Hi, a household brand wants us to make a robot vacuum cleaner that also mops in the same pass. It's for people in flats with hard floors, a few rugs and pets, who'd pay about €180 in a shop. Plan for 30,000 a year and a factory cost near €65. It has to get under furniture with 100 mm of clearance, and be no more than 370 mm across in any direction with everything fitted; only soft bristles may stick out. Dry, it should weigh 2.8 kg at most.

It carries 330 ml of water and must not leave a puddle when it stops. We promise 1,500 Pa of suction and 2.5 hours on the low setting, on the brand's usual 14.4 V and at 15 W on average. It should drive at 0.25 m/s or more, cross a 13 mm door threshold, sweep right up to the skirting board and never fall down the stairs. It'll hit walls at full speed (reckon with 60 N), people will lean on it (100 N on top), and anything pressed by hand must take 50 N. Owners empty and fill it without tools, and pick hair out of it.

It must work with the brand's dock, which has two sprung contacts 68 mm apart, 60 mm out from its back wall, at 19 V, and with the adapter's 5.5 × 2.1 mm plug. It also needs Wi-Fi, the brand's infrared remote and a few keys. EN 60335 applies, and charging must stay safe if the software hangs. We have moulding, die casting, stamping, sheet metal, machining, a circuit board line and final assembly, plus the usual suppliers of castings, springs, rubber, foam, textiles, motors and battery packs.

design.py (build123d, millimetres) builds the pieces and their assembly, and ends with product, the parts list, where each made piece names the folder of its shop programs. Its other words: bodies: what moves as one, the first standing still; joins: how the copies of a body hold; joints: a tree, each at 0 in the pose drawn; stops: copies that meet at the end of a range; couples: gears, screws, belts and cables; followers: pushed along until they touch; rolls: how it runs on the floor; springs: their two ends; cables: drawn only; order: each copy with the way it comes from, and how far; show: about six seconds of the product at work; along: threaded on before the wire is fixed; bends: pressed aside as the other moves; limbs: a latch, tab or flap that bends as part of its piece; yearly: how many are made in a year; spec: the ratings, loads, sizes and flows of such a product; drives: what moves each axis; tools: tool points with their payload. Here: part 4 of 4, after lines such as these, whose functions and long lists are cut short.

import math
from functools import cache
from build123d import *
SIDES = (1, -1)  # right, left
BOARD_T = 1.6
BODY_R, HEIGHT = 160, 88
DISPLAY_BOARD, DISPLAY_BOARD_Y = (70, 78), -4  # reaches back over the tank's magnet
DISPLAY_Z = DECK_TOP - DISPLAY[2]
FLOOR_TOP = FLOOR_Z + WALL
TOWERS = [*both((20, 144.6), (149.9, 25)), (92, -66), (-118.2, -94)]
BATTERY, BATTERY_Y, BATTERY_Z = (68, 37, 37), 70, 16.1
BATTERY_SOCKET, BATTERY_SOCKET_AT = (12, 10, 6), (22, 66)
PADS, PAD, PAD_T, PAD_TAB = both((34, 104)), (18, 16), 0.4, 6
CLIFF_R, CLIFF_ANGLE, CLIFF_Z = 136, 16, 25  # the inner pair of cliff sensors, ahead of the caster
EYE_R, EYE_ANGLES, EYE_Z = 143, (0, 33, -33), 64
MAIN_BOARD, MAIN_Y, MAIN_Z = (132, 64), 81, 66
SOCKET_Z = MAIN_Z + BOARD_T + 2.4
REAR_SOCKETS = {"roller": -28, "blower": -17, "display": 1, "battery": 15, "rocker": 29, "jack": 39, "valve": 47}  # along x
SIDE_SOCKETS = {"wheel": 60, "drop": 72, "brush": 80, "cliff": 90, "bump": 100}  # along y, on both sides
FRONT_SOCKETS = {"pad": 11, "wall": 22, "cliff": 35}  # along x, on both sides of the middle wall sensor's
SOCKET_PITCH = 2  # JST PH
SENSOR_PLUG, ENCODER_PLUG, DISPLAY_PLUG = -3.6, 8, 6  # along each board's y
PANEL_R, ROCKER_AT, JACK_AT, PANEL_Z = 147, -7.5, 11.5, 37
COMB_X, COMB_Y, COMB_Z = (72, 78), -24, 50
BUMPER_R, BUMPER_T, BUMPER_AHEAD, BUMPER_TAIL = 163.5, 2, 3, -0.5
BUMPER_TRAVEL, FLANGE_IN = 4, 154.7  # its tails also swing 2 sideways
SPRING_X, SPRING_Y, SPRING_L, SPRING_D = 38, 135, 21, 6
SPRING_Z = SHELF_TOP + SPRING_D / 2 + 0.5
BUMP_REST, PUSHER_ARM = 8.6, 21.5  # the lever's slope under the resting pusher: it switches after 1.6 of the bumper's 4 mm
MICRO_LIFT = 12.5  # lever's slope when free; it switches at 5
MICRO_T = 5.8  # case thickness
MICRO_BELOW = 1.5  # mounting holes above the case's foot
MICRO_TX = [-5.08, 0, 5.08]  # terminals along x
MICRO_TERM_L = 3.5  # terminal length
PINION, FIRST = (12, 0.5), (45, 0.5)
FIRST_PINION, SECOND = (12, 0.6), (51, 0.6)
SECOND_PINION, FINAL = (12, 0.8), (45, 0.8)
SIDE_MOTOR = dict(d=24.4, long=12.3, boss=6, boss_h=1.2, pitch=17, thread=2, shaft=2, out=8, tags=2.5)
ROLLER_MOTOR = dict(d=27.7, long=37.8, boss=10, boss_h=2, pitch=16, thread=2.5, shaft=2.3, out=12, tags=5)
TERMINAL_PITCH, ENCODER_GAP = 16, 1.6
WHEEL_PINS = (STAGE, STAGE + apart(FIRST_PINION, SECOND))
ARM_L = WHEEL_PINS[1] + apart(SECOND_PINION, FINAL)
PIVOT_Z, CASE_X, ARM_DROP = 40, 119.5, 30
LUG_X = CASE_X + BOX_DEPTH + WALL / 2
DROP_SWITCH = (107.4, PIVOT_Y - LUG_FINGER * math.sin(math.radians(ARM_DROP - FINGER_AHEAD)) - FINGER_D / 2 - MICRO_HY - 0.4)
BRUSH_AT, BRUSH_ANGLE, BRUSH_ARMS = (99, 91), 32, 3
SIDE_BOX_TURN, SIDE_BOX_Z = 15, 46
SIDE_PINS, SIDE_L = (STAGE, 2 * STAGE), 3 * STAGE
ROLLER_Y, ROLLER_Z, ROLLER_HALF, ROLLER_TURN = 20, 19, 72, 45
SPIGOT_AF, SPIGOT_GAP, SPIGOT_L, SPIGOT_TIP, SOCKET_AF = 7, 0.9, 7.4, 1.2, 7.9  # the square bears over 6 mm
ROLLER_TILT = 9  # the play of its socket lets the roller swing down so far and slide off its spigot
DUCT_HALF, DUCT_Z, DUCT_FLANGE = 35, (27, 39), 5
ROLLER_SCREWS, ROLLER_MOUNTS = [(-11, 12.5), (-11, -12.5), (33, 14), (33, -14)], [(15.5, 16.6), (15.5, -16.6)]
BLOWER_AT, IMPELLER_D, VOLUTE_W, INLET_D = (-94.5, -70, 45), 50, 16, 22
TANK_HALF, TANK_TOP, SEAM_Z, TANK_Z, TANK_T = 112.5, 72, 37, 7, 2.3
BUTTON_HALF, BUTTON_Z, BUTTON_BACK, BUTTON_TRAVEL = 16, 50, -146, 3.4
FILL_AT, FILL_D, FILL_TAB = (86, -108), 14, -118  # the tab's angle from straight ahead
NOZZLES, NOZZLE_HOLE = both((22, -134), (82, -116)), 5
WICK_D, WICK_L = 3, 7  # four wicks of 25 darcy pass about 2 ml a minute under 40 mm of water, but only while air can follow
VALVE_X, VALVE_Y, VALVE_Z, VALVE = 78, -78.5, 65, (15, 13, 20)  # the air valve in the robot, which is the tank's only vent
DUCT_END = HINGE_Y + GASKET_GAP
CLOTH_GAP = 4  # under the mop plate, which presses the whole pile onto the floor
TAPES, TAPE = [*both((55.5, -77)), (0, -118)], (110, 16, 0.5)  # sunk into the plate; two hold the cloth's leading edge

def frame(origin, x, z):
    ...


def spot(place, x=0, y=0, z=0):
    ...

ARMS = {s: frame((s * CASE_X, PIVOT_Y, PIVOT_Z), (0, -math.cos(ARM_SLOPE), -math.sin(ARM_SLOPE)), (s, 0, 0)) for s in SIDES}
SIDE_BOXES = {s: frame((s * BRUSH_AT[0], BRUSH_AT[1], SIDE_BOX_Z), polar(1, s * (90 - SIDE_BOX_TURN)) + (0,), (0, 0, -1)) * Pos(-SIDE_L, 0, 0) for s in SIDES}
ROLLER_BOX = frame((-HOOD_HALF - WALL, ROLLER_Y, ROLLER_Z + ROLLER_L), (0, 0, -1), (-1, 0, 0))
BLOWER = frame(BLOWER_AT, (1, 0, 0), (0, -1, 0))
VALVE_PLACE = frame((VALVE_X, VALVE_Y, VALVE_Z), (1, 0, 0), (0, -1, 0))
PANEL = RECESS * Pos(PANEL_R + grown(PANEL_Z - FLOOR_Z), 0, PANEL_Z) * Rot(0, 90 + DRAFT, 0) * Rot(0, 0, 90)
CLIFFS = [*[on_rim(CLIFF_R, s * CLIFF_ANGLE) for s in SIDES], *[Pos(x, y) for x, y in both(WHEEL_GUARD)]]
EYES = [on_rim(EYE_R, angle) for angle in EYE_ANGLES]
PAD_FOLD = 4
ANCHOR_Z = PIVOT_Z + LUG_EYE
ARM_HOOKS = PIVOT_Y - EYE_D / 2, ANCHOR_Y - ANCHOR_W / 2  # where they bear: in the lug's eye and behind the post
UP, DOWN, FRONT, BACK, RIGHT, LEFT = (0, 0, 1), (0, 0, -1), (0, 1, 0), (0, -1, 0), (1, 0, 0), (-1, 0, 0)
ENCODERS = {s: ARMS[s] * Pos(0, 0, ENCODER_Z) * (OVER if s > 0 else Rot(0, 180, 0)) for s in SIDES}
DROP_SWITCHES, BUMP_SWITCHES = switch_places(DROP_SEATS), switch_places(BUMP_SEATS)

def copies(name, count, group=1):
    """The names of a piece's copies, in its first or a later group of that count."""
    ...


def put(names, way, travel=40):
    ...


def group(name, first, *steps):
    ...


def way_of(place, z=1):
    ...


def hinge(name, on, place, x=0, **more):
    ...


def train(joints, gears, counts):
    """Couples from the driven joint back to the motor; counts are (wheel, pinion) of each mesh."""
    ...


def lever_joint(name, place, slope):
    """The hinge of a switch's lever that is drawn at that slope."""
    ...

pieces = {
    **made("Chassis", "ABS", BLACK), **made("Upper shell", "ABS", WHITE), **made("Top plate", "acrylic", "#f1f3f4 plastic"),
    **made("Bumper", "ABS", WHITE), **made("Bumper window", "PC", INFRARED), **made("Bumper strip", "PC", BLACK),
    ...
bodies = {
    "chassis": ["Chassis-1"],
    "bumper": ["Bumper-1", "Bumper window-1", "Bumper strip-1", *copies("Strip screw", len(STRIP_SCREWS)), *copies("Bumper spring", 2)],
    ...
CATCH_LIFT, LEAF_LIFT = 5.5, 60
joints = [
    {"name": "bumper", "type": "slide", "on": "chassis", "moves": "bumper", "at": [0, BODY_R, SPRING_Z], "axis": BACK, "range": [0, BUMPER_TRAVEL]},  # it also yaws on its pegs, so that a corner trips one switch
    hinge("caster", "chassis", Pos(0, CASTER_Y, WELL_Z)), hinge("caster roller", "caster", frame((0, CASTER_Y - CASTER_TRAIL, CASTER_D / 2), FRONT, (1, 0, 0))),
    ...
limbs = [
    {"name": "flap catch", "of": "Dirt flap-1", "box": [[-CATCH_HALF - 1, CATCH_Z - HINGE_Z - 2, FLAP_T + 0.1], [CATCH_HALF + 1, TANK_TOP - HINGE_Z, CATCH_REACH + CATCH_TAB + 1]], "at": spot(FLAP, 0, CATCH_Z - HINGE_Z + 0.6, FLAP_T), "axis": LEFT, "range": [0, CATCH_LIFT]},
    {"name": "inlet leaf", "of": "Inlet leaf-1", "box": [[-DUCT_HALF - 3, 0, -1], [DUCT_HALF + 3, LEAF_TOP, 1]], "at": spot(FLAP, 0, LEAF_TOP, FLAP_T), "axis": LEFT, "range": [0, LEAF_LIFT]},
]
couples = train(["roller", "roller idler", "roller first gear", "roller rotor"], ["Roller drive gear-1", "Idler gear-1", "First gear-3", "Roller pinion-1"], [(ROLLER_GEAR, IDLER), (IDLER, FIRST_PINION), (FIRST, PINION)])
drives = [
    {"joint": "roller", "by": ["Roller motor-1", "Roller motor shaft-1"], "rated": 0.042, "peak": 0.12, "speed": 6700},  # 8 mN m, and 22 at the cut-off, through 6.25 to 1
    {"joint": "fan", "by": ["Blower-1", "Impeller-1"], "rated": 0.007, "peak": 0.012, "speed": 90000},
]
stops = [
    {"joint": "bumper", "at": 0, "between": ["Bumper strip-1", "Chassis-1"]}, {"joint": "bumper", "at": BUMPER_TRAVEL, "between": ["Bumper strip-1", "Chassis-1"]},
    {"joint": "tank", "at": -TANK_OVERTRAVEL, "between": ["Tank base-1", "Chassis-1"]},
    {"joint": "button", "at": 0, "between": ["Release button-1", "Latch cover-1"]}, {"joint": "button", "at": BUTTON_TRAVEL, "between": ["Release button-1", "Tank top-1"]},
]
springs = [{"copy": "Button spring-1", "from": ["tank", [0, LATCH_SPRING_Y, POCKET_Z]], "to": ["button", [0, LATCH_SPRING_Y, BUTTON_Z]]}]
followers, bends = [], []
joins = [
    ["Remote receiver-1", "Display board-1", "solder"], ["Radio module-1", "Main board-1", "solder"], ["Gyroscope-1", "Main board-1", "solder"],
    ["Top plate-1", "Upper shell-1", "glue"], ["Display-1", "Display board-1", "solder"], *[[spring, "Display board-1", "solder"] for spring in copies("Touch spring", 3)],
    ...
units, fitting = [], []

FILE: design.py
for k, (s, hand) in enumerate(zip(SIDES, ("right", "left")), 1):
    arm, box, out, inward = ARMS[s], SIDE_BOXES[s], (s, 0, 0), (-s, 0, 0)
    housing, cover, (gear_1, gear_2) = f"{hand.title()} wheel housing-1", f"{hand.title()} arm cover-1", copies("Side gear", 2, k)
    wheel_train = [f"{hand} {name}" for name in ("wheel", "second gear", "first gear", "wheel rotor")]
    brush_train = [f"{hand} {name}" for name in ("brush", "brush second gear", "brush first gear", "brush rotor")]
    bodies |= {
        f"{hand} arm": [f"Arm case-{k}", cover, f"Wheel motor-{k}", f"Encoder board-{k}", *copies("Arm screw", 3, k), *copies("Arm pin", 2, k), *copies("Axle bush", 2, k), *copies("Wheel motor screw", 2, k)],
        wheel_train[0]: [f"Wheel hub-{k}", f"Tyre-{k}", f"Axle-{k}", f"Final gear-{k}"], wheel_train[1]: [f"Second gear-{k}"], wheel_train[2]: [f"First gear-{k}"],
        wheel_train[3]: [f"Wheel motor shaft-{k}", f"Wheel pinion-{k}", f"Encoder magnet-{k}"],
        brush_train[0]: [f"Side output gear-{k}", f"Brush hub-{k}", *copies("Bristle tuft", BRUSH_ARMS, k)], brush_train[1]: [gear_2], brush_train[2]: [gear_1],
        brush_train[3]: [f"Side motor shaft-{k}", f"Side pinion-{k}"],
        f"{hand} drop lever": [f"Drop lever-{k}"], f"{hand} bump lever": [f"Bump lever-{k}"],
    }
    joints += [
        hinge(f"{hand} arm", "chassis", arm, range=[0, ARM_DROP], lifted=True) | {"axis": [1, 0, 0]},
        *[hinge(name, f"{hand} arm", arm, x) | {"axis": [-1, 0, 0]} for name, x in zip(wheel_train, (ARM_L, *WHEEL_PINS[::-1], 0))],
        *[hinge(name, "chassis", box, x) for name, x in zip(brush_train, (SIDE_L, *SIDE_PINS[::-1], 0))],
        lever_joint(f"{hand} drop lever", DROP_SWITCHES[s], MICRO_LIFT), lever_joint(f"{hand} bump lever", BUMP_SWITCHES[s], BUMP_REST),
    ]
    couples += train(wheel_train, [f"{name}-{k}" for name in ("Final gear", "Second gear", "First gear", "Wheel pinion")], [(FINAL, SECOND_PINION), (SECOND, FIRST_PINION), (FIRST, PINION)])
    couples += train(brush_train, [f"Side output gear-{k}", gear_2, gear_1, f"Side pinion-{k}"], [(FIRST, PINION)] * 3)
    drives += [
        {"joint": wheel_train[0], "by": [f"Wheel motor-{k}", f"Wheel motor shaft-{k}"], "rated": 0.11, "peak": 0.45, "speed": 505},  # 2.4 mN m, and 10 at the current limit, through 59.8 to 1
        {"joint": brush_train[0], "by": [f"Side motor-{k}", f"Side motor shaft-{k}"], "rated": 0.027, "peak": 0.1, "speed": 900},  # 0.6 mN m through 52.7 to 1
    ]
    stops += [{"joint": f"{hand} arm", "at": 0, "between": [f"Arm case-{k}", housing]}, {"joint": f"{hand} arm", "at": ARM_DROP, "between": [cover, housing]}]
    followers += [{"joint": f"{hand} drop lever", "between": [f"Drop lever-{k}", cover], "toward": -1}, {"joint": f"{hand} bump lever", "between": [f"Bump lever-{k}", "Bumper-1"], "toward": -1}]
    bends += [[tuft, f"{piece}-{k}"] for tuft in copies("Bristle tuft", BRUSH_ARMS, k) for piece in ("Wheel hub", "Tyre")]  # a hanging wheel brushes the bristles' tips
    springs += [
        {"copy": f"Arm spring-{k}", "from": [f"{hand} arm", [s * LUG_X, ARM_HOOKS[0], ANCHOR_Z]], "to": ["chassis", [s * LUG_X, ARM_HOOKS[1], ANCHOR_Z]]},
        {"copy": f"Bumper spring-{k}", "from": ["chassis", [s * SPRING_X, SPRING_Y, SPRING_Z]], "to": ["bumper", [s * SPRING_X, SPRING_Y + SPRING_L, SPRING_Z]]},
    ]
    inner_bush, outer_bush = copies("Axle bush", 2, k)
    joins += [[a, b, "press"] for a, b in (
        (inner_bush, f"Arm case-{k}"), (outer_bush, cover), *[(pin, f"Arm case-{k}") for pin in copies("Arm pin", 2, k)], (f"Wheel pinion-{k}", f"Wheel motor shaft-{k}"), (f"Encoder magnet-{k}", f"Wheel motor shaft-{k}"),
        (f"Final gear-{k}", f"Axle-{k}"), (f"Wheel hub-{k}", f"Axle-{k}"), (f"Side pinion-{k}", f"Side motor shaft-{k}"), *[(pin, f"Side gear case-{k}") for pin in copies("Side pin", 2, k)])]
    joins += [[f"Drop switch-{k}", housing, "snap"], [f"Bump switch-{k}", "Sensor shelf-1", "snap"], [f"Brush hub-{k}", f"Side output gear-{k}", "snap"]]
    joins += [[f"Tyre-{k}", f"Wheel hub-{k}", "overmould"], [f"Encoder board-{k}", f"Wheel motor-{k}", "solder"], *[[tuft, f"Brush hub-{k}", "weld"] for tuft in copies("Bristle tuft", BRUSH_ARMS, k)]]
    units += [
        group(f"{hand} axle", f"Final gear-{k}", put(f"Axle-{k}", inward)),
        group(f"{hand} arm lid", cover, put(outer_bush, inward)),
        group(f"{hand} wheel", f"Wheel hub-{k}", put(f"Tyre-{k}", inward)),  # the tyre is moulded on
        group(f"{hand} arm", f"Arm case-{k}", put(inner_bush, out), put(copies("Arm pin", 2, k), out), put([f"Wheel motor-{k}", f"Wheel motor shaft-{k}"], inward), put(copies("Wheel motor screw", 2, k), out),
              put(f"Wheel pinion-{k}", out), put(f"First gear-{k}", out), put(f"@{hand} axle", out), put(f"Second gear-{k}", out), put(f"@{hand} arm lid", out), put(copies("Arm screw", 3, k), out),
              put(f"@{hand} wheel", inward), put(f"Encoder board-{k}", inward), put(f"Encoder magnet-{k}", inward)),
        group(f"{hand} housing", housing, put([f"Drop switch-{k}", f"Drop lever-{k}", f"Drop terminals-{k}"], UP)),
        group(f"{hand} brush drive", f"Side gear case-{k}", put(copies("Side pin", 2, k), DOWN), put([f"Side motor-{k}", f"Side motor shaft-{k}"], UP), put(copies("Side motor screw", 2, k), DOWN), put(f"Side pinion-{k}", DOWN),
              put(gear_1, DOWN), put(gear_2, DOWN), put(f"Side output gear-{k}", DOWN), put(f"Side gear cover-{k}", DOWN), put(copies("Side cover screw", 2, k), DOWN)),
        group(f"{hand} brush", f"Brush hub-{k}", put(copies("Bristle tuft", BRUSH_ARMS, k), DOWN)),
    ]
    fitting += [put(f"@{hand} brush drive", UP, 70), put(copies("Side case screw", 2, k), UP), put(f"@{hand} arm", UP, 80), put(f"@{hand} housing", UP)]

roller_in = {"put": ["@roller"], "turn": {"at": [(SPIGOT_L - SPIGOT_GAP) / 2 - ROLLER_HALF, ROLLER_Y, ROLLER_Z], "axis": FRONT, "angle": ROLLER_TILT}, "path": [spot(Rot(0, ROLLER_TILT, 0), SPIGOT_L + SPIGOT_TIP), [0, 0, -50]]}
order = [
    *units,
    group("caster", "Caster fork-1", put("Caster stem-1", DOWN), put("Caster roller-1", DOWN), put("Caster pin-1", LEFT)),
    group("roller end", "End pin-1", put("Roller bush-1", RIGHT), put("End cap-1", RIGHT)),
    group("roller", "Roller core-1", *[put(row, spot(Rot(ROLLER_TURN + 90 * k, 0, 0), 0, 1)) for k, row in enumerate(("Roller blade-1", "Bristle row-1", "Roller blade-2", "Bristle row-2"))],
          put("Drive plug-1", LEFT), put("Bush plug-1", RIGHT), put("@roller end", RIGHT)),
    group("roller drive", "Roller gear case-1", put("Drive bush-1", LEFT), put(copies("Roller gear pin", 2), LEFT), put(["Roller motor-1", "Roller motor shaft-1"], RIGHT), put(copies("Roller motor screw", 2), LEFT), put("Roller pinion-1", LEFT),
          put("First gear-3", LEFT), put("Idler gear-1", LEFT), put("Roller drive gear-1", LEFT), put("Roller gear cover-1", LEFT), put(copies("Roller cover screw", len(ROLLER_SCREWS)), LEFT)),
    group("brush unit", "Hood-1", put("@roller drive", LEFT, 60), put(copies("Roller case screw", 2), RIGHT)),
    group("blower", ["Blower-1", "Impeller-1"], put(copies("Blower grommet", 3), UP), put(copies("Blower sleeve", 3), UP), put("Fan duct-1", BACK), put("Fan gasket-1", BACK)),
    group("shelf", "Sensor shelf-1", *[put([f"Bump {part}-{k}" for part in ("switch", "lever", "terminals")], UP) for k in (1, 2)], put(copies("Wall sensor board", 3), UP), put(copies("Wall sensor screw", 6), UP)),
    group("display", "Display board-1", put("Display-1", UP), put(copies("Touch spring", 3), UP), put("Remote receiver-1", UP)),
    group("main board", "Main board-1", put(["Radio module-1", "Gyroscope-1"], UP)),
    group("lid", "Upper shell-1", put("@display", DOWN), put(copies("Display screw", 4), DOWN), put("Top plate-1", UP)),
    group("bumper", "Bumper-1", put("Bumper window-1", BACK), put(copies("Bumper spring", 2), BACK)),
    group("door", "Battery door-1", put("Battery cushion-1", UP)),
    group("guard", "Brush guard-1", put("Guard lip-1", DOWN)),
    group("filter", "Filter frame-1", put("HEPA filter-1", FRONT), put("Foam filter-1", FRONT)),
    group("flap", "Dirt flap-1", put("Inlet gasket-1", FRONT), put("Flap seal-1", BACK), put("Inlet leaf-1", BACK)),
    group("tank top", "Tank top-1", put("Tank magnet-1", DOWN), put("Button spring-1", UP), put("Release button-1", UP), put("Latch cover-1", UP), put("Fill plug-1", UP), put("Vent seal-1", FRONT)),
    group("cloth", "Mop cloth-1", {"put": ["Cloth binding-1"], "in_place": "wound"}, put(copies("Loop tape", len(TAPES)), UP)),  # the binding is folded round the edge as it is sewn
    group("tank", "Tank base-1", put("@tank top", UP), put("Mop plate-1", DOWN), put(copies("Drip nozzle", 4), DOWN), put(copies("Drip wick", 4), DOWN), put("@filter", FRONT, 80), put("@flap", UP, 80), put("Flap pin-1", RIGHT), put("Flap pin-2", LEFT),
          put(copies("Hook tape", len(TAPES)), DOWN), put("@cloth", DOWN)),
    group("robot", "Chassis-1", put(copies("Charging pad", 2), DOWN), put(copies("Cliff window", 8), DOWN), put(copies("Cliff board", 4), UP, 60), put(copies("Cliff screw", 8), UP, 60),
          put("Power switch-1", way_of(PANEL)), put("Charging socket-1", way_of(PANEL)), {"put": ["Socket nut-1"], "path": [way_of(PANEL, -12), [0, 0, 50]]},
          put("@brush unit", UP, 80), put(copies("Hood screw", 4), DOWN), put("@blower", UP, 80), put(copies("Blower screw", 3), UP), put("Air valve-1", UP), put("Valve screw-1", UP),
          *fitting, put(copies("Housing screw", 6), UP), put(copies("Arm spring", 2), UP),
          put("@shelf", UP), put(copies("Shelf screw", 4), UP), put("@main board", UP), put(copies("Main board screw", 4), UP),
          put("@lid", UP, 80), put(copies("Shell screw", len(TOWERS)), DOWN, 80),
          put("@bumper", FRONT, 170), put("Bumper strip-1", DOWN), put(copies("Strip screw", 4), DOWN),
          put("Battery-1", DOWN, 60), put("@door", DOWN), put(copies("Door screw", 2), DOWN), put("@caster", DOWN), roller_in, put("@guard", DOWN),
          put("@right brush", DOWN), put("@left brush", DOWN)),
    {"put": ["@tank"]},  # in use the tank is pushed into the standing robot
    put("@robot", FRONT, 150) | {"aside": {"Release button-1": [0, 0, -BUTTON_TRAVEL]}},  # the hook's lead-in presses the button down
]


# Rails: the battery gives 14.4 V (12 to 16.8 V) through a slow 3 A fuse and the rocker; a step-down converter makes 3.3 V, 1 A, for logic and sensors.
# The robot draws 2.3 A at full suction, and 15 W on average at the low setting, which gives 184 minutes with a new pack. The 12 V motors and the valve are pulsed.
# The charger chip takes 19 V, 0.6 A from the floor pads or the socket. It needs neither the controller nor a live pack, and holds 0.5 A, 16.8 V and the thermistor's limits by itself.
# The rocker cuts every drive. The drop switches stop them once a wheel has hung for 0.8 s, which is longer than a threshold takes.
# Wheel motors, 0.2 A and limited at 0.6 A: one DRV8870 bridge each; their Hall encoders share the six-core wheel lead.
# Roller motor, 0.8 A, cut off at 2 A or after 3 s over 1.2 A, and side motors, 0.1 A, cut off after 1 s over 0.2 A: one low-side MOSFET with a shunt and a freewheel diode each, on twin leads.
# Suction motor, 1 A: its own driver, on a four-core lead with speed command and speed signal.
# Air valve, 0.05 A: a low-side MOSFET on a twin lead. It opens only while the robot drives, and its share of the time sets the water.
# Cliff and boundary sensors (four cores) and wall sensors (five) go to analogue inputs, and one MOSFET flashes their diodes with 40 mA each for 5 % of the time.
# Bump and drop switches (two cores) go to pulled-up inputs, the display board (seven) to I2C and, for the remote's receiver, to a timer input.
# The Wi-Fi module, 0.35 A at its peaks, and the gyroscope take their 3.3 V on the main board.
# On the main board, leads share a plug only where they share a pin-out: loads, charging inputs, switches, suction motor and display each have their own.
# Each lead is drawn as its supply core and its return, without its plugs; the signal cores and the thermistor's run beside them
def core(colour, corners, d, start_on="chassis"):
    """One wire along a path, bent round each corner."""
    at = [Vector(*corner) for corner in corners]
    ways = [(b - a).normalized() for a, b in zip(at, at[1:])]
    points = [(at[0], ways[0])]
    for corner, before, after in zip(at[1:], ways, ways[1:]):
        back = 3.3 * d * math.tan(math.radians(before.get_angle(after)) / 2)
        points += [(corner - before * back, before), (corner + after * back, after)]
    points.append((at[-1], ways[-1]))
    points = [p for p, following in zip(points, points[1:]) if (p[0] - following[0]).length > 2 or p is points[0]] + points[-1:]
    return {"d": d, "finish": f"{colour} plastic", "through": [[start_on if k == 0 else "chassis", tuple(place), tuple(way)] for k, (place, way) in enumerate(points)]}


def lead(colour, start, path, beside=(1, 0, 0), d=1.2, start_on="chassis"):
    """Two wires side by side; start gives each, by its sign, the way out of its terminal."""
    wires = []
    for sign, finish in zip(SIDES, (colour, "black")):
        shift = Vector(beside) * sign
        corners = [*start(sign), *[Vector(corner) + shift + Vector(0, 0, sign * d / 2) for corner in path]]
        wires.append(core(finish, corners, d, start_on))
    return wires


def rear_socket(name, z=None, inside=0):
    x, edge = REAR_SOCKETS[name], MAIN_Y - MAIN_BOARD[1] / 2
    return [(x, edge - 19, z)] * bool(z) + [(x, edge - 10, SOCKET_Z), (x, edge + inside, SOCKET_Z)]


def side_socket(name, side):
    return [(side * (MAIN_BOARD[0] / 2 + out), SIDE_SOCKETS[name], SOCKET_Z) for out in (9, 0)]


def front_socket(x, z):
    edge = MAIN_Y + MAIN_BOARD[1] / 2
    return [(x, edge + 11, z), (x, edge + 11, SOCKET_Z), (x, edge, SOCKET_Z)]


def out_of(place, pitch, y, *heights, x=0):
    """The way of a lead's two wires out of terminals that stand a pitch apart along x."""
    return lambda sign: [spot(place, x + sign * pitch / 2, y, z) for z in heights]


def off_switch(place):
    """The way of two wires from the common pin, under the lever's hinge, and the normally open one beside it."""
    return lambda sign: [spot(place, MICRO_TX[sign > 0], -MICRO_BELOW - MICRO_TERM_L - out, MICRO_T / 2) for out in (0, 7)]


ALONG, ASKEW = (0, 1, 0), (1, 1, 0)
roller_tags, slack_z = -ROLLER_MOTOR["long"] - ROLLER_MOTOR["tags"], BATTERY_Z + BATTERY[2] + 4.4
battery_socket = frame((BATTERY_SOCKET_AT[0] - BATTERY_SOCKET[0] / 2, BATTERY_SOCKET_AT[1], slack_z), BACK, LEFT)
cables = [
    *lead("red", out_of(battery_socket, 2.5, 0, 0, 40), [(-24, 39, slack_z), (REAR_SOCKETS["battery"], 39, slack_z), *rear_socket("battery", inside=3)], ASKEW, 1.5),  # its slack lets the pack be unplugged outside
    *lead("red", out_of(PANEL, 7, 0, -17.1, -28, x=ROCKER_AT), [(COMB_X[0], -40, COMB_Z), (COMB_X[0], -10, COMB_Z), (REAR_SOCKETS["rocker"], -10, COMB_Z), *rear_socket("rocker", COMB_Z, 3)], ASKEW, 1.5),
    *lead("red", out_of(PANEL, 3, 0, -13, -19, x=JACK_AT), [(90, -46, 45), (COMB_X[1], -36, COMB_Z), (COMB_X[1], -4, COMB_Z), (REAR_SOCKETS["jack"], -4, COMB_Z), *rear_socket("jack", COMB_Z)], ASKEW),
    *lead("blue", out_of(VALVE_PLACE, 3, 4, -VALVE[2], -VALVE[2] - 16), [(VALVE_X - 4, -8, SOCKET_Z), (REAR_SOCKETS["valve"], 14, SOCKET_Z), *rear_socket("valve")]),
    *lead("red", out_of(ROLLER_BOX, -TERMINAL_PITCH, 0, roller_tags, roller_tags - 5), rear_socket("roller")),
    *lead("blue", out_of(BLOWER, 2, 8, -VOLUTE_W - 12, -VOLUTE_W - 44, x=8), [(REAR_SOCKETS["blower"], -10, 53), *rear_socket("blower", 53)]),
    *lead("white", out_of(Pos(0, DISPLAY_BOARD_Y), 3, DISPLAY_PLUG, DISPLAY_Z - BOARD_T, 62), [(56, -4, 62), (56, 24, 62), (REAR_SOCKETS["display"], 24, 62), *rear_socket("display")], ASKEW),  # with slack to lift the shell
    *lead("white", out_of(EYES[0], 2, SENSOR_PLUG, EYE_Z + BOARD_T, 79), front_socket(0, 79)),
]
for k, (s, hand) in enumerate(zip(SIDES, ("right", "left"))):
    pad_x, pad_y = PADS[k][0], PADS[k][1] + PAD[1] / 2 - PAD_FOLD / 2
    # The two side motors are alike and take their red cores on opposite tags, so that both brushes sweep inward.
    brush_tags = lambda sign: [Vector(spot(SIDE_BOXES[s], -s * sign * TERMINAL_PITCH / 2, 0, -SIDE_MOTOR["long"] - 2)) + Vector(s * out, 0, 0) for out in (0, 4)]
    cables += [
        *lead("red", out_of(ENCODERS[s], -3 * s, ENCODER_PLUG, BOARD_T, 14), [(s * 73, 42, 54), (s * 75, 46, SOCKET_Z + 2), *side_socket("wheel", s)], ALONG, start_on=f"{hand} arm"),
        *lead("yellow", off_switch(DROP_SWITCHES[s]), [(s * (DROP_SWITCH[0] + 2), DROP_SWITCH[1] - 12, 74), (s * 100, SIDE_SOCKETS["drop"], 74), *side_socket("drop", s)], (s, 1, 0)),
        *lead("red", brush_tags, [(side_socket("brush", s)[0][0], SIDE_SOCKETS["brush"], SIDE_BOX_Z + SIDE_MOTOR["long"] + 2.6), *side_socket("brush", s)], (0, -s, 0)),
        *lead("yellow", off_switch(BUMP_SWITCHES[s]), [(s * 85, SIDE_SOCKETS["bump"] - 4, SOCKET_Z - 2), *side_socket("bump", s)], (s, -1, 0)),
        *lead("white", out_of(EYES[1 + k], 2, SENSOR_PLUG, EYE_Z + BOARD_T, 79), front_socket(s * FRONT_SOCKETS["wall"], 79)),
        *lead("white", out_of(CLIFFS[k], 2, SENSOR_PLUG, CLIFF_Z + BOARD_T, 38), front_socket(s * FRONT_SOCKETS["cliff"], 48)),
        *lead("white", out_of(CLIFFS[2 + k], 2, SENSOR_PLUG, CLIFF_Z + BOARD_T, SOCKET_Z - 6), [(s * 95, SIDE_SOCKETS["cliff"] - 4, SOCKET_Z), *side_socket("cliff", s)], (0, s, 0)),
        core("red" if s > 0 else "black", [(pad_x, pad_y, FLOOR_TOP + PAD_T), (pad_x, pad_y, 36), *front_socket(s * (FRONT_SOCKETS["pad"] + SOCKET_PITCH), 50)], 1.2),
    ]

product = {
    "name": "Robot vacuum cleaner and mop",
    "yearly": 30000,
    "pieces": pieces, "bodies": bodies, "joins": joins, "joints": joints, "stops": stops, "couples": couples, "followers": followers, "limbs": limbs, "bends": bends, "springs": springs, "drives": drives, "cables": cables, "order": order,
    "rolls": {"along": [0, 1, 0], "wheels": [["right wheel", "Tyre-1"], ["left wheel", "Tyre-2"], ["caster roller", "Caster roller-1"]]},
    "tools": [{"on": "Tank base-1", "at": [0, -130, SEAM_Z], "payload_kg": 0.33}],  # the water
    "show": [
        {"light": True, "seconds": 0.5},
        {"move": {"fan": 1440, "inlet leaf": LEAF_LIFT}, "seconds": 0.4},
        {"move": {"roll": 260, "right brush": -1080, "left brush": 1080, "roller": 2160, "fan": 8640}, "seconds": 2.6, "steady": True},
        {"move": {"bumper": BUMPER_TRAVEL}, "seconds": 0.3},
        {"move": {"bumper": 0, "roll": 160, "caster": 180, "right brush": -1440, "left brush": 1440, "roller": 2880, "fan": 11160}, "seconds": 1},
        {"move": {"button": BUTTON_TRAVEL, "inlet leaf": 0}, "seconds": 0.3},
        {"move": {"tank": 150}, "seconds": 1},
        {"move": {"flap catch": CATCH_LIFT}, "seconds": 0.2},
        {"move": {"flap": 90}, "seconds": 0.6},
    ],
    "spec": {"size": [329, None, HEIGHT], "grams": 2500, "volts": 14.4, "watts": 15, "run_hours": 2.5, "loads": [
        {"on": "Bumper-1", "newtons": 60, "way": BACK, "at": [0, BUMPER_R + BUMPER_AHEAD, SPRING_Z]},  # a wall met at full speed
        {"on": "Top plate-1", "newtons": 100, "way": DOWN, "at": [0, -40, HEIGHT]},  # a hand leaning on it
        {"joint": "button", "newtons": 50},
    ], "flows": [
        {"of": "air", "bar": 0.015, "in": [0, DUCT_END + 10, sum(DUCT_Z) / 2], "out": spot(BLOWER, -39, 23, -VOLUTE_W / 2), "open": {"inlet leaf": LEAF_LIFT}},
        {"of": "water", "bar": 0.006, "in": [*FILL_AT, TANK_TOP - 12], "out": [*NOZZLES[0], CLOTH_GAP + WICK_L + 1]},  # from there it seeps through the wick to the cloth
    ]},
}
